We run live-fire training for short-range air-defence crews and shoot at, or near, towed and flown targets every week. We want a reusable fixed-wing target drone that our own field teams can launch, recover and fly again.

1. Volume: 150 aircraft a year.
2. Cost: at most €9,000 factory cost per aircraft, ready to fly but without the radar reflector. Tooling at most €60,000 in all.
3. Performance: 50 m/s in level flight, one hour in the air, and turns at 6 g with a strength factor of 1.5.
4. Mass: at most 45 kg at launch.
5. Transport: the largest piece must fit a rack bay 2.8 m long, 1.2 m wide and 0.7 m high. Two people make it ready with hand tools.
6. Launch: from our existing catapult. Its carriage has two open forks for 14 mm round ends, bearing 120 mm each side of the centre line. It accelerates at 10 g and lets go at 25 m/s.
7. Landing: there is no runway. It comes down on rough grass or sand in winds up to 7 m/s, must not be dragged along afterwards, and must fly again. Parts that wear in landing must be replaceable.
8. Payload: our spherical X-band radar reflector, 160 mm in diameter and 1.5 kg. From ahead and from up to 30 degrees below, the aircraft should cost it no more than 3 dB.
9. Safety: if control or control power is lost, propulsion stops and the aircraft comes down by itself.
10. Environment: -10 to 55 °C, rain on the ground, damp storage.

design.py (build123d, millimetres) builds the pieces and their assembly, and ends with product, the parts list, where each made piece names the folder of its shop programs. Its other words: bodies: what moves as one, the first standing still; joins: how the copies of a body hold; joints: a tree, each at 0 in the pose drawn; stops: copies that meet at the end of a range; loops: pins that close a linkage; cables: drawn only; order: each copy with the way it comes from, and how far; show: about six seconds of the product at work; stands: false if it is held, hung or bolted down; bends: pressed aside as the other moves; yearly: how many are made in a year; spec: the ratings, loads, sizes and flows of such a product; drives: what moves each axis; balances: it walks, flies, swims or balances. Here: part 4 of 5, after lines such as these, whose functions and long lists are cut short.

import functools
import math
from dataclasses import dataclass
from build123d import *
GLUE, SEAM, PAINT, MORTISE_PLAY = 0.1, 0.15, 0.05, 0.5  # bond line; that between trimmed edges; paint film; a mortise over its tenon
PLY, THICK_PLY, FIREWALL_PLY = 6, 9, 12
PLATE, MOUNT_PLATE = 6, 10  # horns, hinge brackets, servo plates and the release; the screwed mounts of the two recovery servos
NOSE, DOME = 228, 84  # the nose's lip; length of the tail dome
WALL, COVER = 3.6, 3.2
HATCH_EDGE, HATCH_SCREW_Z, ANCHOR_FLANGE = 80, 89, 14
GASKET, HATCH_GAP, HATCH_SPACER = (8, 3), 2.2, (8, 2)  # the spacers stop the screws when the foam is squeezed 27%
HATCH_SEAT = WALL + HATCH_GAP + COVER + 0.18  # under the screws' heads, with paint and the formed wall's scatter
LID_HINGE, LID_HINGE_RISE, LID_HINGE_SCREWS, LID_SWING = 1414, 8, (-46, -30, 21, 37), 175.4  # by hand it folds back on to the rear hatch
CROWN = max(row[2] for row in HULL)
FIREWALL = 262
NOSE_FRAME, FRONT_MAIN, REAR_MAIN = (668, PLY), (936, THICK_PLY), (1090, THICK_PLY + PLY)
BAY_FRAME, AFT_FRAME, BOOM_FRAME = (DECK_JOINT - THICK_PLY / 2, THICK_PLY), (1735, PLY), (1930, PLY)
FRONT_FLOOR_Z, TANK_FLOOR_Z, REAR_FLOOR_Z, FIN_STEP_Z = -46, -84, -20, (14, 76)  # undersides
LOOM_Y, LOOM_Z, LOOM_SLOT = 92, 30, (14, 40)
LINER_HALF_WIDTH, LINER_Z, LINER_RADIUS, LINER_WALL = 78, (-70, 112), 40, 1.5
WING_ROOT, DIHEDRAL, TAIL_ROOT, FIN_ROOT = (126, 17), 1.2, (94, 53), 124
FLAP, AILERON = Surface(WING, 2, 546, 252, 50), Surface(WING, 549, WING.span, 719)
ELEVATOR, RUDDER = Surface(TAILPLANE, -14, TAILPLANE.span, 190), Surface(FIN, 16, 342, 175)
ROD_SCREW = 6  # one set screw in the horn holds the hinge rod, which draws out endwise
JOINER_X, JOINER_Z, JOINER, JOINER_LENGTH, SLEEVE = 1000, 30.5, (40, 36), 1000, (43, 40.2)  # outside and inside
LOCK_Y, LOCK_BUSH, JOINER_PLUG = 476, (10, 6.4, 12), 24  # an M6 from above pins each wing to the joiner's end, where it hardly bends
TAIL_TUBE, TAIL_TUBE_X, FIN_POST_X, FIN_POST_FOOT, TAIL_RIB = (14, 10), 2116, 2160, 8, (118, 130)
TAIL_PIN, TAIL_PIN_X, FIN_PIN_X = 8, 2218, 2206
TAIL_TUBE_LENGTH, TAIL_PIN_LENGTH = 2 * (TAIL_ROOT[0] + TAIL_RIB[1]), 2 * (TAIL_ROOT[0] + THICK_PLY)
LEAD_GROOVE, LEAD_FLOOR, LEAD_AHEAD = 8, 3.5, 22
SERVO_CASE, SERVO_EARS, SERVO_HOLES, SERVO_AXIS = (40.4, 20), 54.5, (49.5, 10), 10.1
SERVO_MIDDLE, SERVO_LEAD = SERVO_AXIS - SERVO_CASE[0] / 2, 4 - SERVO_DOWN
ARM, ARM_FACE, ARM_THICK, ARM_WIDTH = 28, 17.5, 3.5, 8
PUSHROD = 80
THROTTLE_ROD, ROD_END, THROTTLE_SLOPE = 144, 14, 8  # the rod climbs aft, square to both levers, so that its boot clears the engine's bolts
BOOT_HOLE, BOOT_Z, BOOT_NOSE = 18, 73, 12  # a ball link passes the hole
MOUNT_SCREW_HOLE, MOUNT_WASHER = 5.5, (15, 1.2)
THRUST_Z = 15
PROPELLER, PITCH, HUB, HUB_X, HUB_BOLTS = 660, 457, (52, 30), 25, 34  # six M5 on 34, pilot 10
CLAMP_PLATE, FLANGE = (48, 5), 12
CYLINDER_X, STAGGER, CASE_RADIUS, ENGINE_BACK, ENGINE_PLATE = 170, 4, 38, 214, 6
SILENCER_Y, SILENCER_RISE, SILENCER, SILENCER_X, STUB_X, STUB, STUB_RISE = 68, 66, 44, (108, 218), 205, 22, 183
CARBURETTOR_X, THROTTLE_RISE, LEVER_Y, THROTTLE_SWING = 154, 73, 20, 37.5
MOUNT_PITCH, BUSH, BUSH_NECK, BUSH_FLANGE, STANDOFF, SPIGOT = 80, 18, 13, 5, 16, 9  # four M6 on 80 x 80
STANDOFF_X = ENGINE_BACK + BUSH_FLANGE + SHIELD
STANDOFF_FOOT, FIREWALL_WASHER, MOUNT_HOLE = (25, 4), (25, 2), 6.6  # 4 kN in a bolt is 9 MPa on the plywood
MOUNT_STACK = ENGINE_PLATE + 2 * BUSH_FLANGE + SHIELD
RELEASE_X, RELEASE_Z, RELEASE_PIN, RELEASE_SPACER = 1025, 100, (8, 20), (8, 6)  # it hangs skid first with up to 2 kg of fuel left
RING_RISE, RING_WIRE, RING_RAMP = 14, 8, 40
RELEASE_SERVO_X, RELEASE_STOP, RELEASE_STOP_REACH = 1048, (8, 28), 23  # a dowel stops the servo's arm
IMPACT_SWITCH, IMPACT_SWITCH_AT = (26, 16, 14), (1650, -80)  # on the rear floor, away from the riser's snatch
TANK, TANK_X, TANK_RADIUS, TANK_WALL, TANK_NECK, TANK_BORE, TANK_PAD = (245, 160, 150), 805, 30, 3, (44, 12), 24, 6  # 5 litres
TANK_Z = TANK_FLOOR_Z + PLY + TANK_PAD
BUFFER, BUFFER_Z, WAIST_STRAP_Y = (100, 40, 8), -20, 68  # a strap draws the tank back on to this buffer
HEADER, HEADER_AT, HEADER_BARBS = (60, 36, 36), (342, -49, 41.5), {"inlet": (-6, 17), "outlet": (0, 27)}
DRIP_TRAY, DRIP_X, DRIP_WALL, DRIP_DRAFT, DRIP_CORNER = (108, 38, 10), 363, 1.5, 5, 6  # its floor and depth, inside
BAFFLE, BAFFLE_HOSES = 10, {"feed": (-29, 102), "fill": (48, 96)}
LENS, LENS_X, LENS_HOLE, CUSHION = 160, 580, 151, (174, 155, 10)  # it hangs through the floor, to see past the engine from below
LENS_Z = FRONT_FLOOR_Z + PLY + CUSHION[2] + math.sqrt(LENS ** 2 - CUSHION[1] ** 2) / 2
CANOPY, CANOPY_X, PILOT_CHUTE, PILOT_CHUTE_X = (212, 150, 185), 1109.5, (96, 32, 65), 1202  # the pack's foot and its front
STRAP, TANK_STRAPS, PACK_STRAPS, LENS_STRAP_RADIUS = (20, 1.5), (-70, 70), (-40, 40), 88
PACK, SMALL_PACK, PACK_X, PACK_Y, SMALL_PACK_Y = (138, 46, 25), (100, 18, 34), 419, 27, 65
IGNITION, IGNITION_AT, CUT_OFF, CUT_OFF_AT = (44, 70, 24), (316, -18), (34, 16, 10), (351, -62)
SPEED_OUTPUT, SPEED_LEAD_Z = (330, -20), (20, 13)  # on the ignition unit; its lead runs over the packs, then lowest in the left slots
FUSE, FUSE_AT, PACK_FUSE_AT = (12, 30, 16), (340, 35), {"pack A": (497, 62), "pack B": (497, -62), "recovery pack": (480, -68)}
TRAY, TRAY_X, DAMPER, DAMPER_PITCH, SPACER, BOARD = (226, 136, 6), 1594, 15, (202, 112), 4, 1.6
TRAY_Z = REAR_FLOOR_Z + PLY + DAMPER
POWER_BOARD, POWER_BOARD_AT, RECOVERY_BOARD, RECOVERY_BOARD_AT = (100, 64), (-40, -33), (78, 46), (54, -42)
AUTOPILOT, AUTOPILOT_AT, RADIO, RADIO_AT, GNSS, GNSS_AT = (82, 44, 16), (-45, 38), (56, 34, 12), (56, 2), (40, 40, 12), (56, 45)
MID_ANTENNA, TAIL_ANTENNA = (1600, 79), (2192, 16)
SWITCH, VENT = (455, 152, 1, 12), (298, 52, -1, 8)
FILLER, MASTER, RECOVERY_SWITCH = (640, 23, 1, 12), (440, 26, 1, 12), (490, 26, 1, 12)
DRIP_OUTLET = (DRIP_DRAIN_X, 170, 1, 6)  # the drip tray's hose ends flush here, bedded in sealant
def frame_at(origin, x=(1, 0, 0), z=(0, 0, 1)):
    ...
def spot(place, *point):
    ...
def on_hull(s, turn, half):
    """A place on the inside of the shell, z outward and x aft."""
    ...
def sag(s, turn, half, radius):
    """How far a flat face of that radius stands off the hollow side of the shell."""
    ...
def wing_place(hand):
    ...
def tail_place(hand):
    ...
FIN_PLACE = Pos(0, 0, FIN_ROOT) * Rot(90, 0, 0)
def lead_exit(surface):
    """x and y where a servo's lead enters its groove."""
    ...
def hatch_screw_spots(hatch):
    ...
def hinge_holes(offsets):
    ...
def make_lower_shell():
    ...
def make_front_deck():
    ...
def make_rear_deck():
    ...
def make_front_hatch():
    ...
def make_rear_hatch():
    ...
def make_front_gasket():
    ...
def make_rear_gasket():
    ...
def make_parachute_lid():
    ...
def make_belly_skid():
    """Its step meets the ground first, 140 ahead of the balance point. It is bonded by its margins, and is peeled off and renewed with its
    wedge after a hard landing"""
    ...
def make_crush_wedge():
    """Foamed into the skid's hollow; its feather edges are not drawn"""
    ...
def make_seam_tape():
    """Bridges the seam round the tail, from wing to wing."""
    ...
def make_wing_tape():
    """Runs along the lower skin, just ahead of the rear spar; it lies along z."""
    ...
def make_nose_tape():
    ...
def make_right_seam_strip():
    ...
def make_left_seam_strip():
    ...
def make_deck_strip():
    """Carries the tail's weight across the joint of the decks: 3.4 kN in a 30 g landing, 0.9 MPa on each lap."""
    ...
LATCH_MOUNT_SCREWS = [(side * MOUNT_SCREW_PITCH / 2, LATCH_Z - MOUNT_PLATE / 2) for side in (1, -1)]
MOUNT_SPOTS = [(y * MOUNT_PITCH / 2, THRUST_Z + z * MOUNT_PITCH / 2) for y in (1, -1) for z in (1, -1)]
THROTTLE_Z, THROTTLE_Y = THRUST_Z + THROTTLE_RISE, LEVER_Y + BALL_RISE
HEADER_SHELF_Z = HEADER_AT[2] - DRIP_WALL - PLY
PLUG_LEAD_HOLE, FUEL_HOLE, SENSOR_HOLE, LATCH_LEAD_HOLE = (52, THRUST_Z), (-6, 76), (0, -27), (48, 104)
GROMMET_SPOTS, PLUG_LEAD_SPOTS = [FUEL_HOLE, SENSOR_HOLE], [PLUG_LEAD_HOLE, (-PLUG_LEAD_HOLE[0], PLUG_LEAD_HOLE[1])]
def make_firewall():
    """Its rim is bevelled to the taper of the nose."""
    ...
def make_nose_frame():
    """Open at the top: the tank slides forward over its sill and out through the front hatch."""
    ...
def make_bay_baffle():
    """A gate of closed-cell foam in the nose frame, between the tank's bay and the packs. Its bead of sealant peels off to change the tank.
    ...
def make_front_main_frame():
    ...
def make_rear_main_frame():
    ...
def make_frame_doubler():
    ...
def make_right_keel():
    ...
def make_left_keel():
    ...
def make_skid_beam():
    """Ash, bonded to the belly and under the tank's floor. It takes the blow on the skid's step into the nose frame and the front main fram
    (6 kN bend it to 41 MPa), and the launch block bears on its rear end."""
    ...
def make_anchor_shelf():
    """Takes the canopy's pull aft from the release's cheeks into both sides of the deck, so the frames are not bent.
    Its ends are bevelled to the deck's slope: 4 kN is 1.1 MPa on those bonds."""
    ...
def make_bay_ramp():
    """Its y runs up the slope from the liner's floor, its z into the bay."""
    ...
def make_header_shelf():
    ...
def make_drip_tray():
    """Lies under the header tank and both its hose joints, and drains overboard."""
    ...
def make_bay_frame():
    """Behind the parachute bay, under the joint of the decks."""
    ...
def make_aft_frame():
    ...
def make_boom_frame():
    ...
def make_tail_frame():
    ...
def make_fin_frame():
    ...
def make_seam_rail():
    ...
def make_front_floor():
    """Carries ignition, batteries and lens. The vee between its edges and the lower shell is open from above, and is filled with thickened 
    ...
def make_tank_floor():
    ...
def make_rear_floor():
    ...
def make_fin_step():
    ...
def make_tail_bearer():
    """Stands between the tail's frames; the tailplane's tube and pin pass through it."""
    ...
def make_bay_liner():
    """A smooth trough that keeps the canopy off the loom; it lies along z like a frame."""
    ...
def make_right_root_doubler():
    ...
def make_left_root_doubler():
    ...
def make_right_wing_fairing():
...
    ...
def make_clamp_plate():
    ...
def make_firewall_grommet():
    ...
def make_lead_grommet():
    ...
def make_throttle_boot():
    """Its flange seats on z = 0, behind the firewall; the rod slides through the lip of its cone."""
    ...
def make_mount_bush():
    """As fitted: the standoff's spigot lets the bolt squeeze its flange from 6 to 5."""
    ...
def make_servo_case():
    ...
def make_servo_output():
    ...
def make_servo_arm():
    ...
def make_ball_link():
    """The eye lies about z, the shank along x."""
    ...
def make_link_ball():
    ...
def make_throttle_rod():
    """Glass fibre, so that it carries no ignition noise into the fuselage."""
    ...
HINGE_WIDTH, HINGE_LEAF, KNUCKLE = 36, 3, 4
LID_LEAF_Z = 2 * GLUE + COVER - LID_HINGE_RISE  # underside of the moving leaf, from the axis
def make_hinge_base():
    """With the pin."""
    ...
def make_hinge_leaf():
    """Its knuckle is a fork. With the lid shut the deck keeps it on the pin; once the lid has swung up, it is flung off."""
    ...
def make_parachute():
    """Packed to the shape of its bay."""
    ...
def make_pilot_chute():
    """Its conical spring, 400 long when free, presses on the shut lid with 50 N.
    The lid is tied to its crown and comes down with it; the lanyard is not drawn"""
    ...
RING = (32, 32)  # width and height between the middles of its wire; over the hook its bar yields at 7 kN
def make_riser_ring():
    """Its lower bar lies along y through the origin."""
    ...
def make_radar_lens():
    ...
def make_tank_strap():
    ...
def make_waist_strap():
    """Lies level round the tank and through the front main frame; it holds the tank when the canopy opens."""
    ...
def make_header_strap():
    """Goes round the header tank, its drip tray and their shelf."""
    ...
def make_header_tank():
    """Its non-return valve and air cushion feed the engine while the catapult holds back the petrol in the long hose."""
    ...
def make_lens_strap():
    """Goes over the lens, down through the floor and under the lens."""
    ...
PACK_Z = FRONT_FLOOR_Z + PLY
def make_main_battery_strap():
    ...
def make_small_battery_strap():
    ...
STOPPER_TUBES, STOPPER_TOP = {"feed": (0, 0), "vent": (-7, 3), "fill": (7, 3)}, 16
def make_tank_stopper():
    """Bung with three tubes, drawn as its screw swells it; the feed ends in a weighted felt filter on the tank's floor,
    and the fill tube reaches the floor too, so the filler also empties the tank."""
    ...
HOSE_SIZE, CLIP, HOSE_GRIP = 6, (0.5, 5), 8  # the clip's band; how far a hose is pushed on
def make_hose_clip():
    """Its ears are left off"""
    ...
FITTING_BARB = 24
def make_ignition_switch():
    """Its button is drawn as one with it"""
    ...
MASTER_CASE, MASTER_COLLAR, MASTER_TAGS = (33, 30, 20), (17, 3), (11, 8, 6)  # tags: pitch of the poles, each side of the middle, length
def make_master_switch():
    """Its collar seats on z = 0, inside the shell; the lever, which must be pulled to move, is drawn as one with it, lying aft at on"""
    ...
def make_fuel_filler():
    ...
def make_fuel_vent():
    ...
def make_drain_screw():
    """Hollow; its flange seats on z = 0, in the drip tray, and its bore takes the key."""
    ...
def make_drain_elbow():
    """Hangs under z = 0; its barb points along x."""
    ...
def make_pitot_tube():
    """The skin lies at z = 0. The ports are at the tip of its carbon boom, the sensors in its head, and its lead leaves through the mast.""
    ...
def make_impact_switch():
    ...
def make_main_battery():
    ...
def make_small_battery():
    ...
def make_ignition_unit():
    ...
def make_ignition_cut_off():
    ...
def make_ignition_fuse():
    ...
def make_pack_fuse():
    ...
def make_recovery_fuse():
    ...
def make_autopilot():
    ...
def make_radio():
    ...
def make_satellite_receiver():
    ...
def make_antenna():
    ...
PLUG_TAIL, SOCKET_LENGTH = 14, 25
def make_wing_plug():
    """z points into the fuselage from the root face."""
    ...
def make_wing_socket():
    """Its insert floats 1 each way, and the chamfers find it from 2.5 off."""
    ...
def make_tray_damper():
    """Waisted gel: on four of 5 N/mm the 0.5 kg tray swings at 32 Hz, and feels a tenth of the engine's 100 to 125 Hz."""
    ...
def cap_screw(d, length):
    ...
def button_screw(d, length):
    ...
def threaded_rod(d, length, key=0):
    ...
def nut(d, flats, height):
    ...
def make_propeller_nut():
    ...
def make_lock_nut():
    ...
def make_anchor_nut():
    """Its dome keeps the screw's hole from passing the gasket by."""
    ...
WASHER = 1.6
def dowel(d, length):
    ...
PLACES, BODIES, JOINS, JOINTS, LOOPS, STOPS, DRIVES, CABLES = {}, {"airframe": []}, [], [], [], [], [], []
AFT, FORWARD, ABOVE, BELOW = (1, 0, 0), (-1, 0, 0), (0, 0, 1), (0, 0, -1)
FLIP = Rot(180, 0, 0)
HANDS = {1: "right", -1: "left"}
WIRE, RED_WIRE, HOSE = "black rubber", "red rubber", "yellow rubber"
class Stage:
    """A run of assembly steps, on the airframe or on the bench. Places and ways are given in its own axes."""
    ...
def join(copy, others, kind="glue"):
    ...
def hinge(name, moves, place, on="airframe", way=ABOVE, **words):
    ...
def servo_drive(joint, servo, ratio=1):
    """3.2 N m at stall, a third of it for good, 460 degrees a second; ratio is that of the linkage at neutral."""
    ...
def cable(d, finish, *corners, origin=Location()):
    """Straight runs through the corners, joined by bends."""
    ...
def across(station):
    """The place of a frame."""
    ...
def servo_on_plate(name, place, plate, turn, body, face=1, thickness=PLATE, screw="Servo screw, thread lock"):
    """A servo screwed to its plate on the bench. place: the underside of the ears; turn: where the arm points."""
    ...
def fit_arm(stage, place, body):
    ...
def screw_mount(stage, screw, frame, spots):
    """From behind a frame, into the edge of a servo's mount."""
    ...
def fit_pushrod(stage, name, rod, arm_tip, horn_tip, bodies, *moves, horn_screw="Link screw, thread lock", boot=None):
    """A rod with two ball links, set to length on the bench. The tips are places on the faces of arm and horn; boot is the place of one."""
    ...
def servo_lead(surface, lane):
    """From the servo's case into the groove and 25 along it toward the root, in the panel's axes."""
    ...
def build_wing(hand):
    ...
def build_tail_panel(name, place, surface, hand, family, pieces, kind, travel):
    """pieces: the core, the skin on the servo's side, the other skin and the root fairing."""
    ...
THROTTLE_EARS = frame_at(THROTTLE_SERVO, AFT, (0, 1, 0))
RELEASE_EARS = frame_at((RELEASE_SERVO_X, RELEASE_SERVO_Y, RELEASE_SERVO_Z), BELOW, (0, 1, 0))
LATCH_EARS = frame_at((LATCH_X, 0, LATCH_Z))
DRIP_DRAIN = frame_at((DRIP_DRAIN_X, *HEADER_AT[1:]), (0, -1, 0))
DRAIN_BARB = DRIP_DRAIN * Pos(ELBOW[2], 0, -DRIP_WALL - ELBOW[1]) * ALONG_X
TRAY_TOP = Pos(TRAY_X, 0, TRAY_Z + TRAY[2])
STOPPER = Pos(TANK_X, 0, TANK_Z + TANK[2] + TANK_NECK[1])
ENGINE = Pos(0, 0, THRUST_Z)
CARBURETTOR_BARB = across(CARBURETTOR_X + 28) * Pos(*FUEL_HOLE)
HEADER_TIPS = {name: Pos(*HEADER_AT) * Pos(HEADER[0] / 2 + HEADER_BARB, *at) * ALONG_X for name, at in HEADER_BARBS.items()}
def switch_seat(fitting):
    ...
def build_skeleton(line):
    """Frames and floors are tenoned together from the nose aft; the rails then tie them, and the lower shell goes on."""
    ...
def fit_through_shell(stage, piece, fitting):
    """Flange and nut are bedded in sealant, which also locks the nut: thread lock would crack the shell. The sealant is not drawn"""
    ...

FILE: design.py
def barb(fitting):
    """The tip of a bulkhead fitting's barb, z along the hose."""
    return on_hull(*fitting[:3]) * Pos(0, 0, WALL - FITTING_BARB) * FLIP


def fit_clip(stage, tip):
    stage.insert("Hose clip", tip * Pos(0, 0, 1 - HOSE_GRIP), 12)


def bond_anchor(stage, place, drop, shell_, body=""):
    stage.insert("Anchor nut", place * Pos(0, 0, -drop) * FLIP, 10, body, glue=shell_)


def fit_engine(line):
    bench = Stage("engine", ENGINE)
    unit = [bench.put("Crankcase"), bench.put("Crankshaft", ALONG_X, "propeller"), bench.put("Carburettor", Pos(CARBURETTOR_X, 0, 0)),
            bench.put("Throttle", Pos(CARBURETTOR_X, 0, THROTTLE_RISE) * Rot(0, -THROTTLE_SLOPE, 0), "throttle")]
    for hand in HANDS:
        x = CYLINDER_X - hand * STAGGER
        unit += [bench.put("Engine cylinder", Pos(x, 0, 0) * Rot(0, 0, 90 - 90 * hand)), bench.put("Silencer", Pos(0, hand * SILENCER_Y, 0)),
                 bench.put("Plug cap", frame_at((x, hand * CYLINDER_HEAD, 0), z=(0, hand, 0)))]
    bench.fit(unit)
    fit_clip(bench, ENGINE.inverse() * CARBURETTOR_BARB)
    for y, z in MOUNT_SPOTS:
        boss = across(ENGINE_BACK) * Pos(y, z - THRUST_Z)
        bench.insert("Mount bush", boss, 10)
        bench.insert("Mount bush", boss * Pos(0, 0, -ENGINE_PLATE) * FLIP, 10)
    bench.add("Heat shield", across(ENGINE_BACK + BUSH_FLANGE), AFT, 25)
    for y, z in MOUNT_SPOTS:
        bench.add("Engine standoff", across(FIREWALL) * Pos(y, z - THRUST_Z) * FLIP, AFT, 25)
    line.mount(bench, FORWARD, 60)
    for y, z in MOUNT_SPOTS:
        seat = across(STANDOFF_X - MOUNT_STACK) * Pos(y, z) * FLIP
        line.insert("Large washer", seat, 10)
        line.insert("Engine bolt", seat * Pos(0, 0, WASHER), 95)
        behind = across(FIREWALL + FIREWALL_PLY) * Pos(y, z)
        line.insert("Firewall washer", behind, 22)
        line.insert("Engine lock nut", behind * Pos(0, 0, FIREWALL_WASHER[1]), 20)
    bench = Stage("header tank")
    tray = bench.add("Drip tray", Pos(DRIP_X, *HEADER_AT[1:]))
    bench.add("Drain elbow", DRIP_DRAIN * Pos(0, 0, -DRIP_WALL), BELOW, 10)
    bench.insert("Drain screw", DRIP_DRAIN, 25)
    shelf = bench.add("Header shelf", Pos(0, HEADER_AT[1], HEADER_SHELF_Z), BELOW, 20)
    header = bench.add("Header tank", Pos(*HEADER_AT), ABOVE, 20)
    bench.tie("Header strap", across(HEADER_AT[0]) * Pos(*HEADER_AT[1:]), [header, tray, shelf])
    for barb_ in (*HEADER_TIPS.values(), DRAIN_BARB):
        fit_clip(bench, barb_)
    line.mount(bench, AFT, 40)
    join(shelf, "Firewall-1")
    lever, lean = frame_at((CARBURETTOR_X, LEVER_Y, THROTTLE_Z), z=(0, 1, 0)), Rot(0, 0, -THROTTLE_SLOPE)
    fit_pushrod(line, "throttle", "Throttle rod", THROTTLE_EARS * lean * Pos(0, -ARM, ARM_FACE), lever * lean * Pos(0, ARM, 0), ("throttle servo", "throttle"),
                (26, 0, 0), (140, 0, 20), (0, 0, 100), boot=across(FIREWALL + FIREWALL_PLY) * Pos(THROTTLE_Y, BOOT_Z))
    hinge("throttle", "throttle", lever, range=[-THROTTLE_SWING, THROTTLE_SWING])
    hinge("propeller", "propeller", ENGINE * Pos(FLANGE_X, 0, 0), way=FORWARD)
    DRIVES.append({"joint": "propeller", "by": unit[:2], "rated": 13, "peak": 15, "speed": 45000})  # 10 kW at 7500 rpm


def close_decks(line, belly, frames, strips, doublers, shelf):
    bench = Stage("front deck")
    front = bench.add("Front deck")
    for place in hatch_screw_spots("Front hatch"):
        bond_anchor(bench, on_hull(*place), sag(*place, ANCHOR_FLANGE / 2), front)
    fit_through_shell(bench, "Ignition switch", SWITCH)
    fit_through_shell(bench, "Fuel filler", FILLER)
    fit_clip(bench, barb(FILLER))
    for piece, fitting in (("Master switch", MASTER), ("Recovery switch", RECOVERY_SWITCH)):
        seat = switch_seat(fitting)
        bench.add(piece, seat, seat.position - spot(seat, *ABOVE), 35)
        bench.insert("Switch nut", on_hull(*fitting[:3]) * Pos(0, 0, WALL + PAINT), 30)
    line.mount(bench, ABOVE, 220)
    join(front, [belly, *frames[:5], *strips, *doublers.values(), shelf])
    line.add("Nose tape", Location(), (0, -1, 0), 20, glue=front)
    bench = Stage("rear deck")
    rear = bench.add("Rear deck")
    for place in hatch_screw_spots("Rear hatch"):
        bond_anchor(bench, on_hull(*place), sag(*place, ANCHOR_FLANGE / 2), rear)
    for place, _ in hinge_holes(LID_HINGE_SCREWS[2:]):
        bond_anchor(bench, place, GLUE, rear)
    line.mount(bench, ABOVE, 280)
    join(rear, [belly, front, *frames[6:], *strips])
    line.add("Seam tape", Location(), AFT, 1000, glue=[belly, rear])
    sleeve = line.insert("Centre sleeve", frame_at((JOINER_X, -CENTRE_SLEEVE_LENGTH / 2, JOINER_Z), z=(0, 1, 0)), 270, glue=list(doublers.values()))
    for hand, name in HANDS.items():
        socket = frame_at((lead_exit(FLAP)[0], hand * WING_ROOT[0], WING_ROOT[1]), z=(0, -hand, 0))
        line.add("Wing socket", socket, (0, hand, 0), 35, glue=doublers[hand])
        # Sleeve and socket set the fairing's place
        line.add(f"{name.capitalize()} wing fairing", wing_place(hand) * Rot(90, 0, 0), (0, hand, 0), 30, glue=[front, belly, sleeve])
    return rear


def fit_tail(line, deck, bearers, fin_spigots):
    spigots = [line.insert(piece, frame_at((x, -length / 2, TAIL_ROOT[1]), z=(0, 1, 0)), length / 2 + 110, glue=bearers)
               for piece, x, length in (("Tail tube", TAIL_TUBE_X, TAIL_TUBE_LENGTH), ("Tail pin", TAIL_PIN_X, TAIL_PIN_LENGTH))]

    def slide_on(built, way, tube_, pin):
        bench, root, outer, fairing = built
        line.mount(bench, way, 170)
        join(tube_, [root, outer])
        join(pin, root)
        join(fairing, deck)

    for hand, name in HANDS.items():
        pieces = [f"{name.capitalize()} tailplane {piece}" for piece in ("core", "upper skin", "lower skin", "fairing")]
        slide_on(build_tail_panel(name + " tailplane", tail_place(hand), ELEVATOR, hand, "Tailplane", pieces, "elevator", 20), (0, hand, 0), *spigots)
    pieces = ["Fin core", "Right fin skin", "Left fin skin", "Fin fairing"]
    slide_on(build_tail_panel("fin", FIN_PLACE, RUDDER, 1, "Fin", pieces, "rudder", 25), ABOVE, *fin_spigots)


def fit_equipment(line):
    """All of this goes in through the hatches."""
    floor = "Front floor-1"
    bench, _, servo = servo_on_plate("latch", LATCH_EARS, "Latch mount", 0, "latch", thickness=MOUNT_PLATE, screw="Latch servo screw, thread lock")
    line.steer(line.take(bench), (0, 0, -22), (0, -42, 0), (-110, 0, 0), (0, 0, 120))
    screw_mount(line, "Latch mount screw, thread lock", FRONT_MAIN, LATCH_MOUNT_SCREWS)
    hinge("latch", "latch", LATCH_EARS, range=[0, 90])
    servo_drive("latch", servo)
    bench = Stage("tank")
    tank = bench.add("Fuel tank", Pos(TANK_X, 0, TANK_Z))
    bench.insert("Tank stopper", STOPPER, 170, press=tank)
    for at in STOPPER_TUBES.values():
        fit_clip(bench, STOPPER * Pos(*at, STOPPER_TOP))
    line.steer(line.take(bench), (0, 0, 33), (-50, 0, 0), (-50, 0, 14), (0, 0, 220))
    for x in TANK_STRAPS:
        line.tie("Tank strap", across(TANK_X + x), [tank, "Tank floor-1"])
    line.tie("Waist strap", Pos(0, 0, BUFFER_Z), [tank, "Front main frame-1"])
    line.add("Bay baffle", across(NOSE_FRAME[0]), ABOVE, 200, glue="Nose frame-1")
    line.steer([line.put("Ignition unit", Pos(*IGNITION_AT, PACK_Z), glue=floor)], (130, 0, 0), (0, 0, 200))
    for y, z in PLUG_LEAD_SPOTS:
        grommet_ = line.put("Lead grommet", across(FIREWALL + FIREWALL_PLY) * Pos(y, z), press="Firewall-1")
        line.steer([grommet_], (100, 0, 0), (0, -y, 0), (0, 0, 170))
    line.steer([line.put("Ignition cut-off", Pos(*CUT_OFF_AT, PACK_Z), glue=floor)], (10, 0, 0), (40, 50, 0), (0, 0, 200))
    line.steer([line.put("Ignition fuse", Pos(*FUSE_AT, PACK_Z), glue=floor)], (80, -20, 0), (0, 0, 200))
    for name, (x, y) in PACK_FUSE_AT.items():
        holder = line.put("Recovery fuse" if name == "recovery pack" else "Pack fuse", Pos(x, y, PACK_Z), glue=floor)
        line.steer([holder], (0, 0, 20), (30, -y, 0), (0, 0, 180))
    for piece, y, straps in (("Small battery", SMALL_PACK_Y, (0,)), ("Main battery", PACK_Y, PACK_STRAPS)):
        for hand in HANDS:
            pack = line.put(piece, Pos(PACK_X, hand * y, PACK_Z))
            line.steer([pack], (0, 0, 28), (0, -hand * y, 0), (0, 0, 170))
            for x in straps:
                line.tie(piece + " strap", across(PACK_X + x) * Pos(hand * y, 0), [pack, floor])
    lens = line.add("Radar lens", Pos(LENS_X, 0, LENS_Z), ABOVE, 200)
    for turn in (45, -45):
        line.tie("Lens strap", Pos(LENS_X, 0, 0) * Rot(0, 0, turn) * across(0), [lens, floor])

    x, y = IMPACT_SWITCH_AT
    line.steer([line.put("Impact switch", Pos(x, y, REAR_FLOOR_Z + PLY), glue="Rear floor-1")], (0, 0, 20), (0, -y, 0), (0, 0, 160))
    bench = Stage("avionics", TRAY_TOP)
    tray = bench.add("Avionics tray", Pos(0, 0, -TRAY[2]))
    for piece, size, at in (("Power board", POWER_BOARD, POWER_BOARD_AT), ("Recovery board", RECOVERY_BOARD, RECOVERY_BOARD_AT)):
        for hole in board_holes(size):
            bench.insert("Board spacer", Pos(*at) * Pos(*hole), 10)
        bench.insert(piece, Pos(*at, SPACER), 10)
        for hole in board_holes(size):
            bench.insert("Board screw, thread lock", Pos(*at) * Pos(*hole, SPACER + BOARD), 15)
    for piece, at in (("Autopilot", AUTOPILOT_AT), ("Radio", RADIO_AT), ("Satellite receiver", GNSS_AT)):
        bench.insert(piece, Pos(*at), 20, glue=tray)
    line.mount(bench, ABOVE, 170)
    for x, y in DAMPER_SPOTS:
        line.insert("Tray screw, thread lock", TRAY_TOP * Pos(x, y), 15)


def fit_wings(line):
    bench = Stage("joiner")
    joiner = bench.add("Wing joiner", frame_at((JOINER_X, JOINER_LENGTH / 2, JOINER_Z), z=(0, -1, 0)))
    for hand in HANDS:
        hole_up = frame_at((JOINER_X, hand * (LOCK_Y + JOINER_PLUG / 2), JOINER_Z), (hand, 0, 0), (0, -hand, 0))
        bench.add("Joiner plug", hole_up, (0, hand, 0), 50, glue=joiner)
    line.mount(bench, (0, 1, 0), 650)
    for hand in HANDS:
        line.mount(build_wing(hand), (0, hand, 0), 400)
        line.insert("Wing screw, thread lock", Pos(JOINER_X, hand * LOCK_Y, JOINER_Z + JOINER[0] / 2 + LOCK_BUSH[2]), 40)


def pack_and_close(line):
    # The pack lies in the liner, and the pilot chute holds it down; in use both fly out when the lid opens
    line.fit([line.put("Parachute", Pos(CANOPY_X, 0, LINER_Z[0]), rests="Bay liner-1"),
              line.put("Pilot chute", Pos(PILOT_CHUTE_X, 0, LINER_Z[0] + CANOPY[2]))], ABOVE, 220)
    axis = Pos(LID_HINGE, 0, CROWN + WALL + LID_HINGE_RISE)
    bench = Stage("lid")
    lid = bench.add("Parachute lid", body="lid")
    for place, _ in hinge_holes(LID_HINGE_SCREWS[:2]):
        bond_anchor(bench, place, GLUE - WALL - 2 * GLUE, lid, "lid")
    bench.fit([bench.put("Hinge base", axis), bench.put("Hinge leaf", axis, "lid")], ABOVE, 20)
    for x in LID_HINGE_SCREWS[:2]:
        bench.insert("Hinge screw", axis * Pos(x, 0, LID_LEAF_Z + HINGE_LEAF), 15, "lid")
    line.mount(bench, ABOVE, 80)
    for x in LID_HINGE_SCREWS[2:]:
        line.insert("Hinge screw", axis * Pos(x, 0, HINGE_LEAF - LID_HINGE_RISE), 15)
    fit_arm(line, LATCH_EARS, "latch")
    hinge("lid", "lid", axis, way=(0, 1, 0), range=[0, LID_SWING], after={"latch": 90}, holds_by="load")
    STOPS.append({"joint": "lid", "at": LID_SWING, "between": [lid, "Rear hatch-1"]})
    for end in ("Front", "Rear"):
        line.add(end + " gasket", Location(), ABOVE, 80, glue=end + " deck-1")  # by its own adhesive
        bench, places = Stage(end.lower() + " hatch"), [on_hull(*place) for place in hatch_screw_spots(end + " hatch")]
        hatch = bench.add(end + " hatch")
        for place in places:
            bench.insert("Hatch spacer", place * Pos(0, 0, WALL + PAINT + HATCH_SPACER[1]) * FLIP, 10, glue=hatch)
        line.mount(bench, ABOVE, 80)
        for place in places:
            line.insert("Hatch screw", place * Pos(0, 0, HATCH_SEAT), 20)
    nose = ENGINE * ALONG_X
    line.add("Propeller", nose * Pos(0, 0, HUB_X), FORWARD, 60, "propeller")
    plate = nose * Pos(0, 0, HUB_X - CLAMP_PLATE[1])
    line.add("Clamp plate", plate, FORWARD, 30, "propeller")
    for hole in HUB_SPOTS:
        line.insert("Propeller bolt, thread lock", plate * Pos(*hole) * FLIP, 50, "propeller")
    line.insert("Propeller nut, thread lock", plate * FLIP, 20, "propeller")


def build_aircraft():
    line = Stage("airframe")
    belly, frames, strips, doublers, shelf, bearers, fin_spigots = build_skeleton(line)
    fit_engine(line)
    deck = close_decks(line, belly, frames, strips, doublers, shelf)
    fit_tail(line, deck, bearers, fin_spigots)
    fit_equipment(line)
    fit_wings(line)
    pack_and_close(line)
    return line.steps


ORDER = build_aircraft()


def copies(name, piece):
    return [place * piece for place in PLACES[name]]


# ---------------------------------------------------------------- Loom and hoses
# The loom is sleeved and tied to each frame, and each servo and pack has an in-line plug beside it; these are not drawn

def tip(fitting, beyond=0):
    """The end of a bulkhead fitting's barb, or a point in line with it."""
    return spot(barb(fitting), 0, 0, beyond)


def plug(name, rise=34):
    """Down on to a board's plug."""
    at, plugs = (POWER_BOARD_AT, POWER_PLUGS) if name in POWER_PLUGS else (RECOVERY_BOARD_AT, RECOVERY_PLUGS)
    return [spot(TRAY_TOP * Pos(*at), *plugs[name], SPACER + BOARD + z) for z in (rise, 0)]


def bay_lane(hand, z, y=LOOM_Y - 1):
    """Aft past the parachute bay."""
    return [(REAR_MAIN[0] - 15, hand * y, z), (sum(BAY_FRAME) + 40, hand * y, z)]


def lane(hand, z):
    """Aft along one side through the frames' slots, and under the joiner."""
    y = hand * (LOOM_Y - 1)
    return [(NOSE_FRAME[0] - 110, y, z), (sum(FRONT_MAIN) + 8, y, z), *[(JOINER_X + x, y, z - 44) for x in (-22, 22)], *bay_lane(hand, z)]


def beside(side, corners):
    return [Vector(p) + Vector(2.5, 1.5) * side for p in corners]


def pair(d, *corners):
    """Two leads, side by side."""
    for finish, side in ((RED_WIRE, 1), (WIRE, -1)):
        cable(d, finish, *beside(side, corners))


def switched(d, name, switch, pole, rise, onward):
    """A pack's leads; the red one passes through its fuse, then through a pole of a switch."""
    depth, (x, y) = MASTER_COLLAR[1] + MASTER_CASE[2] + MASTER_TAGS[2], PACK_FUSE_AT[name]
    feed, back = ([spot(switch_seat(switch), pole * MASTER_TAGS[0], side * MASTER_TAGS[1], -depth - z) for z in (0, 16)] for side in (-1, 1))
    fuse = [[(x, y + side * 9, z) for z in (PACK_Z + FUSE[2], rise[-1][2])] for side in (-1, 1)]
    cable(d, WIRE, *beside(-1, [*rise, *onward]))
    cable(d, RED_WIRE, *beside(1, rise), *fuse[0][::-1])
    cable(d, RED_WIRE, *fuse[1], *feed[::-1])
    cable(d, RED_WIRE, *back, *beside(1, onward))

def lay_loom():
    rear, small_top = PACK_X + PACK[0] / 2, PACK_Z + SMALL_PACK[2]
    switched(3, "pack A", MASTER, 1, [(rear - 10, PACK_Y, z) for z in (PACK_Z + PACK[2], -3)], [(rear + 8, -70, -3), *lane(-1, 27), *plug("pack A")])
    switched(3, "pack B", MASTER, 0, [(rear - 10, -PACK_Y, z) for z in (PACK_Z + PACK[2], 4)], [(rear + 20, -80, 14), *lane(-1, 31.5), *plug("pack B")])
    switched(2, "recovery pack", RECOVERY_SWITCH, -1, [(PACK_X + 42, -SMALL_PACK_Y, z) for z in (small_top, 12)],
             [(500, -86, 26), *lane(-1, 36), *plug("recovery pack", 48)])
    lead = spot(THROTTLE_EARS, SERVO_AXIS, 0, SERVO_LEAD)
    cable(3, WIRE, lead, lead + (25, 0, 0), (lead.X + 30, lead.Y, 16), (430, -80, 16), (500, -92, 34), *lane(-1, 40), *plug("throttle"))

    (x, y), cut_off_top, unit_top = CUT_OFF_AT, PACK_Z + CUT_OFF[2], PACK_Z + IGNITION[2]
    cable(2, WIRE, (PACK_X + 37, SMALL_PACK_Y, small_top), (PACK_X + 37, SMALL_PACK_Y, 10), (x + 5, y, 10), (x + 5, y, cut_off_top))
    fuse = [[(FUSE_AT[0], FUSE_AT[1] + side * 9, z) for z in (PACK_Z + FUSE[2], -6)] for side in (1, -1)]
    cable(2, RED_WIRE, (PACK_X - 42, SMALL_PACK_Y, small_top), (PACK_X - 42, SMALL_PACK_Y, 4), *fuse[0][::-1])
    cable(2, RED_WIRE, *fuse[1], tip(SWITCH, 30), tip(SWITCH))
    cable(2, RED_WIRE, tip(SWITCH), tip(SWITCH, 16), (440, -56, 12), (x, y, 12), (x, y, cut_off_top))
    pair(2, (x - 11, y, cut_off_top), (x - 11, y, 2), (IGNITION_AT[0] + 12, -40, 2), (IGNITION_AT[0] + 12, -40, unit_top))
    cable(3, WIRE, (x + 11, y, cut_off_top), (x + 11, y, 6), (500, -96, 30), *lane(-1, 44), *plug("cut-off", 54))
    for hand in HANDS:
        cap, y = (CYLINDER_X - hand * STAGGER + 24, hand * (CYLINDER_HEAD + 13), THRUST_Z), hand * PLUG_LEAD_HOLE[0]
        coil = IGNITION_AT[1] + hand * 28
        cable(5, WIRE, cap, (NOSE, *cap[1:]), (NOSE - 14, y, THRUST_Z), (IGNITION_AT[0] - 8, y, THRUST_Z), (IGNITION_AT[0] - 8, coil, unit_top))
    sensor = (FLANGE_X + FLANGE + 11, 0, THRUST_Z - 29)
    cable(3, WIRE, sensor, (sensor[0], 0, -30), (ENGINE_BACK, 0, -30), (FIREWALL - 15, *SENSOR_HOLE), (IGNITION_AT[0] - IGNITION[0] / 2, *SENSOR_HOLE))

    for hand, name in HANDS.items():
        x, y, z = lead_exit(FLAP)[0], hand * (LOOM_Y - 4), WING_ROOT[1]
        cable(4, WIRE, (x, hand * (WING_ROOT[0] - SOCKET_LENGTH - 0.3), z), (x, y, z), (sum(BAY_FRAME) + 20, y, z), (1500, y, 52), *plug(name + " wing", 42))
        x, root = lead_exit(ELEVATOR)[0], [spot(tail_place(hand), x, hand * y, z) for x, y, z in servo_lead(ELEVATOR, 0)[:2]]
        z = TAIL_ROOT[1] + LEAD_FLOOR + 1.5
        cable(3, WIRE, *root, (x, root[-1].Y - hand * 12, z), (x, hand * 38, z), (x, hand * 38, 0), (x - 14, hand * 24, -18),
              (BOOM_FRAME[0], hand * 24, -18), (AFT_FRAME[0], hand * 24, 46), *plug(name + " elevator"))
    root = [spot(FIN_PLACE, *point) for point in servo_lead(RUDDER, 0)]
    cable(3, WIRE, *root, (root[-1].X, LEAD_FLOOR, FIN_ROOT), (root[-1].X, LEAD_FLOOR, -18), (BOOM_FRAME[0], 0, -18), (AFT_FRAME[0], 0, 46), *plug("rudder"))

    lead, window, hole = spot(LATCH_EARS, SERVO_AXIS, 0, SERVO_LEAD), REAR_MAIN[0] - 45, (-LATCH_LEAD_HOLE[0], LATCH_LEAD_HOLE[1])
    cable(3, WIRE, lead, lead + (20, 0, 0), (lead.X + 20, *hole), (window, *hole), (window, -60, 48), (window + 10, -72, 48), *bay_lane(-1, 48), *plug("latch", 60))
    lead = spot(RELEASE_EARS, SERVO_AXIS, 0, SERVO_LEAD)
    cable(3, WIRE, lead, lead - (0, 0, 18), (lead.X, -66, lead.Z - 18), (lead.X, -72, 10), *bay_lane(-1, 22.5, LOOM_Y - 4), *plug("release", 64))
    (x, y), z = IMPACT_SWITCH_AT, REAR_FLOOR_Z + PLY + IMPACT_SWITCH[2]
    cable(3, WIRE, (x, y, z), (x, y, plug("impact switch", 26)[0].Z), *plug("impact switch", 26))

    def top(at, size, x, y, rise):
        return [spot(TRAY_TOP, at[0] + x, at[1] + y, size[2] + z) for z in (0, rise)]

    cable(4, WIRE, *top(AUTOPILOT_AT, AUTOPILOT, 23, -8, 24), *plug("autopilot"))
    cable(4, WIRE, *plug("recovery board", 40)[::-1], *plug("power board", 40))
    cable(3, WIRE, *top(AUTOPILOT_AT, AUTOPILOT, 34, -14, 16), *plug("recovery link", 26))
    (x, y), (rise, low) = SPEED_OUTPUT, SPEED_LEAD_Z
    way = lane(-1, low)
    cable(2.5, WIRE, (x, y, unit_top), (x, y, rise), (PACK_X, 4 - LOOM_Y, rise), *way, (way[-1][0], -40, low), (way[-1][0], 30, 40),
          *top(AUTOPILOT_AT, AUTOPILOT, -25, -8, 17)[::-1])
    cable(3, WIRE, *top(AUTOPILOT_AT, AUTOPILOT, 34, 0, 14), *top(RADIO_AT, RADIO, -16, 0, 18)[::-1])
    cable(3, WIRE, *top(AUTOPILOT_AT, AUTOPILOT, 34, 14, 14), *top(GNSS_AT, GNSS, -14, 0, 18)[::-1])
    x, z = TRAY_X + RADIO_AT[0] + RADIO[0] / 2, TRAY_Z + TRAY[2] + RADIO[2] / 2
    cable(2.5, WIRE, (*MID_ANTENNA, REAR_FLOOR_Z - 6), (*MID_ANTENNA, -44), (1625, 12, -44), (1650, 12, -7), (1720, 12, -7), (1720, 12, z), (x, 12, z))
    cable(2.5, WIRE, (*TAIL_ANTENNA, FIN_STEP_Z[0] + 12), (*TAIL_ANTENNA, 46), (2176, 42, 46), (2160, 40, -8), (2136, 12, -8), (BOOM_FRAME[0], 10, -8),
          (AFT_FRAME[0] + 30, -8, z), (x, -8, z))
    x, y, z = lead_exit(FLAP)[0], LOOM_Y - 4, WING_ROOT[1] + 4.5
    cable(3, WIRE, (x, WING_ROOT[0] - SOCKET_LENGTH - 0.3, z), (x, y, z), (sum(BAY_FRAME) + 20, y, z), (1490, y - 4, 50), *top(AUTOPILOT_AT, AUTOPILOT, 9, 13, 30)[::-1])


def lay_hoses():
    def stopper(name, rise):
        return [spot(STOPPER, *STOPPER_TUBES[name], STOPPER_TOP + z) for z in (-HOSE_GRIP, rise)]

    def header(name, reach):
        return [spot(HEADER_TIPS[name], 0, 0, z) for z in (-HOSE_GRIP, reach)]

    def baffle(name):
        return [(NOSE_FRAME[0] + x, *BAFFLE_HOSES[name]) for x in (42, -30)]

    cable(HOSE_SIZE, HOSE, *stopper("feed", 30), *baffle("feed"), (490, -48, 84), *header("inlet", 50)[::-1])
    outlet = header("outlet", 30)
    cable(HOSE_SIZE, HOSE, *outlet, (outlet[-1].X, *FUEL_HOLE), spot(CARBURETTOR_BARB, 0, 0, -HOSE_GRIP))
    cable(HOSE_SIZE, HOSE, *stopper("fill", 24), (750, 48, 104), *baffle("fill"), tip(FILLER, 30), tip(FILLER, -HOSE_GRIP))
    cable(HOSE_SIZE, HOSE, *stopper("vent", 22), (765, 68, 94), (715, 98, 46), (690, LOOM_Y, 24), (440, LOOM_Y, 20), (345, 66, 6), tip(VENT, 26), tip(VENT, -HOSE_GRIP))
    cable(HOSE_SIZE, HOSE, spot(DRAIN_BARB, 0, 0, -HOSE_GRIP), spot(DRAIN_BARB, 0, 0, 10), *[spot(on_hull(*DRIP_OUTLET[:3]), 0, 0, z) for z in (-6, WALL)])
    top = RELEASE_Z + RING_RISE + RING[1]
    cable(6, "white fabric", (RELEASE_X + RING_WIRE / 2, 0, top), (sum(REAR_MAIN) + 22, 0, CROWN - 6), (CANOPY_X + 42, 0, LINER_Z[0] + CANOPY[2]))


lay_loom()
lay_hoses()


if __name__ == "__main__":
    assembly = Compound(children=[
        *copies("Lower shell", make_lower_shell()),  # Lower shell
        *copies("Front deck", make_front_deck()),  # Front deck
        *copies("Rear deck", make_rear_deck()),  # Rear deck
        *copies("Front hatch", make_front_hatch()),  # Front hatch
        *copies("Rear hatch", make_rear_hatch()),  # Rear hatch
        *copies("Parachute lid", make_parachute_lid()),  # Parachute lid
        *copies("Belly skid", make_belly_skid()),  # Belly skid
        *copies("Firewall", make_firewall()),  # Firewall
        *copies("Nose frame", make_nose_frame()),  # Nose frame
        *copies("Front main frame", make_front_main_frame()),  # Front main frame
        *copies("Rear main frame", make_rear_main_frame()),  # Rear main frame
        *copies("Frame doubler", make_frame_doubler()),  # Frame doubler
        *copies("Bay frame", make_bay_frame()),  # Bay frame
        *copies("Aft frame", make_aft_frame()),  # Aft frame
        *copies("Boom frame", make_boom_frame()),  # Boom frame
        *copies("Tail frame", make_tail_frame()),  # Tail frame
        *copies("Fin frame", make_fin_frame()),  # Fin frame
        *copies("Seam rail", make_seam_rail()),  # Seam rail
        *copies("Front floor", make_front_floor()),  # Front floor
        *copies("Tank floor", make_tank_floor()),  # Tank floor
        *copies("Rear floor", make_rear_floor()),  # Rear floor
        *copies("Fin step", make_fin_step()),  # Fin step
        *copies("Tail bearer", make_tail_bearer()),  # Tail bearer
        *copies("Right keel", make_right_keel()),  # Right keel
        *copies("Left keel", make_left_keel()),  # Left keel
        *copies("Skid beam", make_skid_beam()),  # Skid beam
        *copies("Anchor shelf", make_anchor_shelf()),  # Anchor shelf
        *copies("Bay ramp", make_bay_ramp()),  # Bay ramp
        *copies("Header shelf", make_header_shelf()),  # Header shelf
        *copies("Right root doubler", make_right_root_doubler()),  # Right root doubler
        *copies("Left root doubler", make_left_root_doubler()),  # Left root doubler
        *copies("Spar web", make_spar_web()),  # Spar web
        *copies("Root rib", make_root_rib()),  # Root rib
        *copies("Inner sleeve rib", make_inner_sleeve_rib()),  # Inner sleeve rib
        *copies("Outer sleeve rib", make_outer_sleeve_rib()),  # Outer sleeve rib
        *copies("Sleeve cap", make_sleeve_cap()),  # Sleeve cap
        *copies("Tailplane root rib", make_tailplane_root_rib()),  # Tailplane root rib
        *copies("Fin root rib", make_fin_root_rib()),  # Fin root rib
        *copies("Tailplane outer rib", make_tailplane_outer_rib()),  # Tailplane outer rib
        *copies("Fin outer rib", make_fin_outer_rib()),  # Fin outer rib
        *copies("Flap servo rib", make_flap_servo_rib()),  # Flap servo rib
        *copies("Aileron servo rib", make_aileron_servo_rib()),  # Aileron servo rib
        *copies("Elevator servo rib", make_elevator_servo_rib()),  # Elevator servo rib
        *copies("Rudder servo rib", make_rudder_servo_rib()),  # Rudder servo rib
        *copies("Right wing fairing", make_right_wing_fairing()),  # Right wing fairing
        *copies("Left wing fairing", make_left_wing_fairing()),  # Left wing fairing
        *copies("Wing tip rib", make_wing_tip_rib()),  # Wing tip rib
        *copies("Tailplane tip rib", make_tailplane_tip_rib()),  # Tailplane tip rib
        *copies("Fin tip rib", make_fin_tip_rib()),  # Fin tip rib
        *copies("Wing rear spar", make_wing_rear_spar()),  # Wing rear spar
        *copies("Tailplane rear spar", make_tailplane_rear_spar()),  # Tailplane rear spar
        *copies("Fin rear spar", make_fin_rear_spar()),  # Fin rear spar
        *copies("Wing end rib", make_wing_end_rib()),  # Wing end rib
        *copies("Elevator end rib", make_elevator_end_rib()),  # Elevator end rib
        *copies("Right wing upper skin", make_right_wing_upper_skin()),  # Right wing upper skin
        *copies("Left wing upper skin", make_left_wing_upper_skin()),  # Left wing upper skin
        *copies("Right wing lower skin", make_right_wing_lower_skin()),  # Right wing lower skin
        *copies("Left wing lower skin", make_left_wing_lower_skin()),  # Left wing lower skin
        *copies("Right tailplane upper skin", make_right_tailplane_upper_skin()),  # Right tailplane upper skin
        *copies("Left tailplane upper skin", make_left_tailplane_upper_skin()),  # Left tailplane upper skin
        *copies("Right tailplane lower skin", make_right_tailplane_lower_skin()),  # Right tailplane lower skin
        *copies("Left tailplane lower skin", make_left_tailplane_lower_skin()),  # Left tailplane lower skin
        *copies("Right fin skin", make_right_fin_skin()),  # Right fin skin
        *copies("Left fin skin", make_left_fin_skin()),  # Left fin skin
        *copies("Flap skin", make_flap_skin()),  # Flap skin
        *copies("Aileron skin", make_aileron_skin()),  # Aileron skin
        *copies("Elevator skin", make_elevator_skin()),  # Elevator skin
        *copies("Rudder skin", make_rudder_skin()),  # Rudder skin
        *copies("Bay liner", make_bay_liner()),  # Bay liner
        *copies("Right wing front core", make_right_wing_front_core()),  # Right wing front core
        *copies("Left wing front core", make_left_wing_front_core()),  # Left wing front core
        *copies("Right wing rear core", make_right_wing_rear_core()),  # Right wing rear core
        *copies("Left wing rear core", make_left_wing_rear_core()),  # Left wing rear core
        *copies("Right tailplane core", make_right_tailplane_core()),  # Right tailplane core
        *copies("Left tailplane core", make_left_tailplane_core()),  # Left tailplane core
        *copies("Fin core", make_fin_core()),  # Fin core
        *copies("Flap core", make_flap_core()),  # Flap core
        *copies("Aileron core", make_aileron_core()),  # Aileron core
        *copies("Elevator core", make_elevator_core()),  # Elevator core
        *copies("Rudder core", make_rudder_core()),  # Rudder core
        *copies("Flap inner core", make_flap_inner_core()),  # Flap inner core
        *copies("Aileron inner core", make_aileron_inner_core()),  # Aileron inner core
        *copies("Elevator inner core", make_elevator_inner_core()),  # Elevator inner core
        *copies("Rudder inner core", make_rudder_inner_core()),  # Rudder inner core
        *copies("Tank pad", make_tank_pad()),  # Tank pad
        *copies("Tank buffer", make_tank_buffer()),  # Tank buffer
        *copies("Lens cushion", make_lens_cushion()),  # Lens cushion
        *copies("Bay baffle", make_bay_baffle()),  # Bay baffle
        *copies("Right tailplane fairing", make_right_tailplane_fairing()),  # Right tailplane fairing
        *copies("Left tailplane fairing", make_left_tailplane_fairing()),  # Left tailplane fairing
        *copies("Fin fairing", make_fin_fairing()),  # Fin fairing
        *copies("Rudder foot", make_rudder_foot()),  # Rudder foot
        *copies("Rudder tip", make_rudder_tip()),  # Rudder tip
        *copies("Centre sleeve", make_centre_sleeve()),  # Centre sleeve
        *copies("Wing sleeve", make_wing_sleeve()),  # Wing sleeve
        *copies("Avionics tray", make_avionics_tray()),  # Avionics tray
        *copies("Wing hinge bracket", make_wing_hinge_bracket()),  # Wing hinge bracket
        *copies("Tail hinge bracket", make_tail_hinge_bracket()),  # Tail hinge bracket
        *copies("Wing horn", make_wing_horn()),  # Wing horn
        *copies("Tail horn", make_tail_horn()),  # Tail horn
        *copies("Servo plate", make_servo_plate()),  # Servo plate
        *copies("Servo tab", make_servo_tab()),  # Servo tab
        *copies("Latch mount", make_latch_mount()),  # Latch mount
        *copies("Release mount", make_release_mount()),  # Release mount
        *copies("Release cheek", make_release_cheek()),  # Release cheek
        *copies("Launch block", make_launch_block()),  # Launch block
        *copies("Engine standoff", make_engine_standoff()),  # Engine standoff
        *copies("Heat shield", make_heat_shield()),  # Heat shield
        *copies("Joiner plug", make_joiner_plug()),  # Joiner plug
        *copies("Root pin", make_root_pin()),  # Root pin
        *copies("Flap hinge rod", make_flap_hinge_rod()),  # Flap hinge rod
        *copies("Aileron hinge rod", make_aileron_hinge_rod()),  # Aileron hinge rod
        *copies("Elevator hinge rod", make_elevator_hinge_rod()),  # Elevator hinge rod
        *copies("Rudder hinge rod", make_rudder_hinge_rod()),  # Rudder hinge rod
        *copies("Launch pin", make_launch_pin()),  # Launch pin
        *copies("Release hook", make_release_hook()),  # Release hook
        *copies("Fuel tank", make_fuel_tank()),  # Fuel tank
        *copies("Drip tray", make_drip_tray()),  # Drip tray
        *copies("Power board", make_power_board()),  # Power board
        *copies("Recovery board", make_recovery_board()),  # Recovery board
        *copies("Crankcase", make_crankcase()),  # Crankcase
        *copies("Crankshaft", make_crankshaft()),  # Crankshaft
        *copies("Engine cylinder", make_engine_cylinder()),  # Engine cylinder
        *copies("Plug cap", make_plug_cap()),  # Plug cap
        *copies("Silencer", make_silencer()),  # Silencer
        *copies("Carburettor", make_carburettor()),  # Carburettor
        *copies("Throttle", make_throttle()),  # Throttle
        *copies("Mount bush", make_mount_bush()),  # Mount bush
        *copies("Firewall grommet", make_firewall_grommet()),  # Firewall grommet
        *copies("Lead grommet", make_lead_grommet()),  # Lead grommet
        *copies("Throttle boot", make_throttle_boot()),  # Throttle boot
        *copies("Propeller", make_propeller()),  # Propeller
        *copies("Clamp plate", make_clamp_plate()),  # Clamp plate
        *copies("Wing joiner", make_wing_joiner()),  # Wing joiner
        *copies("Spar cap", make_spar_cap()),  # Spar cap
        *copies("Tail tube", make_tail_tube()),  # Tail tube
        *copies("Fin post", make_fin_post()),  # Fin post
        *copies("Tail pin", make_tail_pin()),  # Tail pin
        *copies("Fin pin", make_fin_pin()),  # Fin pin
        *copies("Servo case", make_servo_case()),  # Servo case
        *copies("Servo output", make_servo_output()),  # Servo output
        *copies("Servo arm", make_servo_arm()),  # Servo arm
        *copies("Ball link", make_ball_link()),  # Ball link
        *copies("Link ball", make_link_ball()),  # Link ball
        *copies("Throttle rod", make_throttle_rod()),  # Throttle rod
        *copies("Hinge base", make_hinge_base()),  # Hinge base
        *copies("Hinge leaf", make_hinge_leaf()),  # Hinge leaf
        *copies("Front gasket", make_front_gasket()),  # Front gasket
        *copies("Rear gasket", make_rear_gasket()),  # Rear gasket
        *copies("Crush wedge", make_crush_wedge()),  # Crush wedge
        *copies("Seam tape", make_seam_tape()),  # Seam tape
        *copies("Wing tape", make_wing_tape()),  # Wing tape
        *copies("Nose tape", make_nose_tape()),  # Nose tape
        *copies("Right seam strip", make_right_seam_strip()),  # Right seam strip
        *copies("Left seam strip", make_left_seam_strip()),  # Left seam strip
        *copies("Deck strip", make_deck_strip()),  # Deck strip
        *copies("Parachute", make_parachute()),  # Parachute
        *copies("Pilot chute", make_pilot_chute()),  # Pilot chute
        *copies("Riser ring", make_riser_ring()),  # Riser ring
        *copies("Release pin", dowel(*RELEASE_PIN)),  # Release pin
        *copies("Release stop", dowel(*RELEASE_STOP)),  # Release stop
        *copies("Radar lens", make_radar_lens()),  # Radar lens
        *copies("Tank strap", make_tank_strap()),  # Tank strap
        *copies("Waist strap", make_waist_strap()),  # Waist strap
        *copies("Header strap", make_header_strap()),  # Header strap
        *copies("Lens strap", make_lens_strap()),  # Lens strap
        *copies("Main battery strap", make_main_battery_strap()),  # Main battery strap
        *copies("Small battery strap", make_small_battery_strap()),  # Small battery strap
        *copies("Tank stopper", make_tank_stopper()),  # Tank stopper
        *copies("Header tank", make_header_tank()),  # Header tank
        *copies("Drain screw", make_drain_screw()),  # Drain screw
        *copies("Drain elbow", make_drain_elbow()),  # Drain elbow
        *copies("Hose clip", make_hose_clip()),  # Hose clip
        *copies("Master switch", make_master_switch()),  # Master switch
        *copies("Recovery switch", make_master_switch()),  # Recovery switch
        *copies("Impact switch", make_impact_switch()),  # Impact switch
        *copies("Fuel filler", make_fuel_filler()),  # Fuel filler
        *copies("Fuel vent", make_fuel_vent()),  # Fuel vent
        *copies("Pitot tube", make_pitot_tube()),  # Pitot tube
        *copies("Ignition switch", make_ignition_switch()),  # Ignition switch
        *copies("Ignition unit", make_ignition_unit()),  # Ignition unit
        *copies("Ignition cut-off", make_ignition_cut_off()),  # Ignition cut-off
        *copies("Ignition fuse", make_ignition_fuse()),  # Ignition fuse
        *copies("Pack fuse", make_pack_fuse()),  # Pack fuse
        *copies("Recovery fuse", make_recovery_fuse()),  # Recovery fuse
        *copies("Main battery", make_main_battery()),  # Main battery
        *copies("Small battery", make_small_battery()),  # Small battery
        *copies("Autopilot", make_autopilot()),  # Autopilot
        *copies("Radio", make_radio()),  # Radio
        *copies("Satellite receiver", make_satellite_receiver()),  # Satellite receiver
        *copies("Antenna", make_antenna()),  # Antenna
        *copies("Wing plug", make_wing_plug()),  # Wing plug
        *copies("Wing socket", make_wing_socket()),  # Wing socket
        *copies("Tray damper", make_tray_damper()),  # Tray damper
        *copies("Anchor nut", make_anchor_nut()),  # Anchor nut
        *copies("Servo screw, thread lock", cap_screw(3, 8)),  # Servo screw, thread lock
        *copies("Latch servo screw, thread lock", button_screw(3, 8)),  # Latch servo screw, thread lock
        *copies("Latch mount screw, thread lock", button_screw(5, 20)),  # Latch mount screw, thread lock
        *copies("Release mount screw, thread lock", button_screw(5, 25)),  # Release mount screw, thread lock
        *copies("Servo arm screw, thread lock", button_screw(3, 6)),  # Servo arm screw, thread lock
        *copies("Link screw, thread lock", cap_screw(3, 12)),  # Link screw, thread lock
        *copies("Board screw, thread lock", cap_screw(3, 12)),  # Board screw, thread lock
        *copies("Release drive screw, thread lock", cap_screw(3, 20)),  # Release drive screw, thread lock
        *copies("Hinge screw", button_screw(4, 12)),  # Hinge screw
        *copies("Hatch screw", button_screw(4, 16)),  # Hatch screw
        *copies("Tray screw, thread lock", button_screw(4, 10)),  # Tray screw, thread lock
        *copies("Propeller bolt, thread lock", cap_screw(5, 45)),  # Propeller bolt, thread lock
        *copies("Wing screw, thread lock", button_screw(6, 30)),  # Wing screw, thread lock
        *copies("Launch block bolt, thread lock", cap_screw(6, 20)),  # Launch block bolt, thread lock
        *copies("Engine bolt", cap_screw(6, 90)),  # Engine bolt
        *copies("Engine lock nut", make_lock_nut()),  # Engine lock nut
        *copies("Launch pin set screw, thread lock", threaded_rod(5, 10, 2.5)),  # Launch pin set screw, thread lock
        *copies("Hinge rod set screw, thread lock", threaded_rod(3, ROD_SCREW, 1.5)),  # Hinge rod set screw, thread lock
        *copies("Pushrod", threaded_rod(3, PUSHROD)),  # Pushrod
        *copies("Propeller nut, thread lock", make_propeller_nut()),  # Propeller nut, thread lock
        *copies("Switch nut", nut(12, 14, 2.5)),  # Switch nut
        *copies("Hatch spacer", tube((HATCH_SPACER[0], 4.2), HATCH_SPACER[1])),  # Hatch spacer
        *copies("Jam nut", nut(3, 5.5, 1.5)),  # Jam nut
        *copies("Damper nut, thread lock", nut(4, 7, 3.2)),  # Damper nut, thread lock
        *copies("Antenna nut, thread lock", nut(6, 10, 3)),  # Antenna nut, thread lock
        *copies("Bulkhead nut M8", nut(8, 13, 4)),  # Bulkhead nut M8
        *copies("Bulkhead nut M12", nut(12, 18, 6)),  # Bulkhead nut M12
        *copies("Large washer", tube((18, 6.4), WASHER)),  # Large washer
        *copies("Mount washer", tube((MOUNT_WASHER[0], 5.3), MOUNT_WASHER[1])),  # Mount washer
        *copies("Firewall washer", tube((FIREWALL_WASHER[0], 6.4), FIREWALL_WASHER[1])),  # Firewall washer
        *copies("Wing screw bush", tube(LOCK_BUSH[:2], LOCK_BUSH[2])),  # Wing screw bush
        *copies("Board spacer", tube((6, 3.2), SPACER)),  # Board spacer
        *copies("Release spacer", tube((RELEASE_SPACER[0], 3.2), RELEASE_SPACER[1])),  # Release spacer
    ])


def made(material, finish, *names):
    return {name: {"folder": name.lower().replace(" ", "_"), "material": material, "finish": finish} for name in names}


def bought(name, material, finish, grams, *threads, **words):
    return {"bought": name, "material": material, "finish": finish, "grams": grams, **({"threads": list(threads)} if threads else {}), **words}


def thread(male, d, pitch, start, end):
    return {"male": male, "d": d, "pitch": pitch, "from": list(start), "to": list(end)}


def bulkhead_thread(fitting):
    return thread(True, fitting[3], {8: 0.75, 12: 1}[fitting[3]], (0, 0, 0), (0, 0, -12))


RED = "#c4261d paint"  # fuel-proof two-pack polyurethane
PETROL_TWIN = "two-stroke petrol engine (combustion motor), air-cooled flat twin 150 cc, 10 kW at 7500 rpm, with carburettor, silencers and Hall speed sensor"
SERVO = "hobby servo standard 65 g, digital, 270 deg, 3.2 N m, steel gears, ball bearings, potentiometer, 7.4 V, 4.5 A at stall"
PARACHUTE = "recovery parachute 18 m2 for 40 kg, slider-reefed, packed in its bag, with spring pilot chute and aramid riser"

LINK = "ball link M3 with collared ball"
HOOK_HINGE = "cranked separable hook hinge 36 mm, 180 deg, for M4"
TOGGLE = "sealed toggle switch M12 with locking lever, on-off, three poles, 20 A 28 V"
GLASS_TAPE, GLASS_STRIP = "glass-fibre tape 8 x 0.5, laid in epoxy", "cured glass-epoxy strip 25 x 0.5, peel-ply faces, cut from the roll"
FOAM_TAPE = "self-adhesive closed-cell NBR foam gasket tape 8 x 3"

product = {
    "name": "Fixed-wing aerial target drone",
    "yearly": 150,
    "pieces": {
        **made("PC-ABS", RED, "Lower shell", "Front deck", "Rear deck", "Front hatch", "Rear hatch", "Parachute lid"),
        **made("PC", RED, "Belly skid"),
        **made("plywood", "maple", "Firewall", "Nose frame", "Front main frame", "Rear main frame", "Frame doubler", "Bay frame", "Aft frame",
               "Boom frame", "Tail frame", "Fin frame", "Seam rail", "Front floor", "Tank floor", "Rear floor", "Fin step", "Right root doubler",
               "Left root doubler", "Spar web", "Root rib", "Inner sleeve rib", "Sleeve cap", "Tail bearer", "Right keel", "Left keel", "Anchor shelf",
               "Bay ramp", "Header shelf", "Tailplane root rib", "Fin root rib", "Tailplane outer rib", "Fin outer rib", "Flap servo rib",
               "Aileron servo rib", "Elevator servo rib", "Rudder servo rib"),
        **made("ash", "ash", "Skid beam"),
        **made("plywood", RED, "Right wing fairing", "Left wing fairing", "Wing tip rib", "Tailplane tip rib", "Fin tip rib", "Wing rear spar",
               "Tailplane rear spar", "Fin rear spar", "Wing end rib", "Elevator end rib"),
        **made("ABS", RED, "Right wing upper skin", "Left wing upper skin", "Right wing lower skin", "Left wing lower skin",
               "Right tailplane upper skin", "Left tailplane upper skin", "Right tailplane lower skin", "Left tailplane lower skin", "Right fin skin",
               "Left fin skin", "Flap skin", "Aileron skin", "Elevator skin", "Rudder skin"),
        **made("ABS", "white plastic", "Bay liner"),
        **made("foam", "dark grey plastic", "Right wing front core", "Left wing front core", "Right wing rear core", "Left wing rear core",
               "Right tailplane core", "Left tailplane core", "Fin core", "Flap core", "Aileron core", "Elevator core", "Rudder core",
               "Flap inner core", "Aileron inner core", "Elevator inner core", "Rudder inner core", "Tank pad", "Tank buffer", "Lens cushion",
               "Bay baffle"),
        **made("ASA", RED, "Right tailplane fairing", "Left tailplane fairing", "Fin fairing", "Rudder foot", "Rudder tip"),
        **made("phenolic laminate", "#8a5a2b plastic", "Centre sleeve", "Wing sleeve", "Avionics tray"),
        **made("aluminium 6061-T6", "black anodised aluminium", "Wing hinge bracket", "Tail hinge bracket", "Wing horn", "Tail horn", "Servo plate",
               "Servo tab", "Latch mount", "Release mount", "Outer sleeve rib", "Joiner plug"),
        **made("aluminium 6061-T6", "aluminium", "Release cheek", "Launch block", "Engine standoff"),
        **made("stainless steel 304", "stainless steel", "Heat shield", "Root pin", "Flap hinge rod", "Aileron hinge rod", "Elevator hinge rod", "Rudder hinge rod"),
        **made("alloy steel 42CrMo4", "zinc steel", "Launch pin", "Release hook"),
        **made("HDPE", "white plastic", "Fuel tank", "Drip tray"),
        **made("FR4", "green plastic", "Power board", "Recovery board"),
        "Crankcase": bought(PETROL_TWIN, "aluminium", "aluminium", 1600),
        "Crankshaft": bought(PETROL_TWIN, "steel", "steel", 540, thread(True, 10, 1.5, (0, 0, 9), (0, 0, HUB_X)),
                             *[thread(False, 5, 0.8, (*hole, FLANGE_X), (*hole, FLANGE_X + FLANGE)) for hole in HUB_SPOTS]),
        "Engine cylinder": bought(PETROL_TWIN, "aluminium", "dark grey paint", 640),
        "Plug cap": bought(PETROL_TWIN, "steel", "dark grey paint", 45),
        "Silencer": bought(PETROL_TWIN, "stainless steel", "stainless steel", 360),
        "Carburettor": bought(PETROL_TWIN, "aluminium", "aluminium", 190),
        "Throttle": bought(PETROL_TWIN, "brass", "brass", 18, thread(False, 3, 0.5, (0, LEVER_Y, -ARM), (0, LEVER_Y - 4.8, -ARM))),
        "Mount bush": bought("flanged rubber bush 9 x 13 x 18, 60 Shore A, FKM for 200 C", "rubber FKM", "black rubber", 2),
        "Propeller": bought("two-blade propeller 26 x 18 inch, right-hand, drilled for six M5", "beech", "#6b3a22 paint", 330),
        "Clamp plate": bought("propeller clamp plate 48 x 5, six M5 on 34", "aluminium", "red anodised aluminium", 22),
        "Propeller nut, thread lock": {"bought": "DIN1587 M10", "finish": "blackened steel"},
        "Wing joiner": bought("carbon tube 40 x 36 x 1000", "carbon fibre", "black plastic", 370),
        "Spar cap": bought("pultruded carbon strip 12 x 3", "carbon fibre", "black plastic", 62),
        "Tail tube": bought("carbon tube 14 x 10 x 448", "carbon fibre", "black plastic", 52),
        "Fin post": bought("carbon tube 14 x 10 x 246", "carbon fibre", "black plastic", 29),
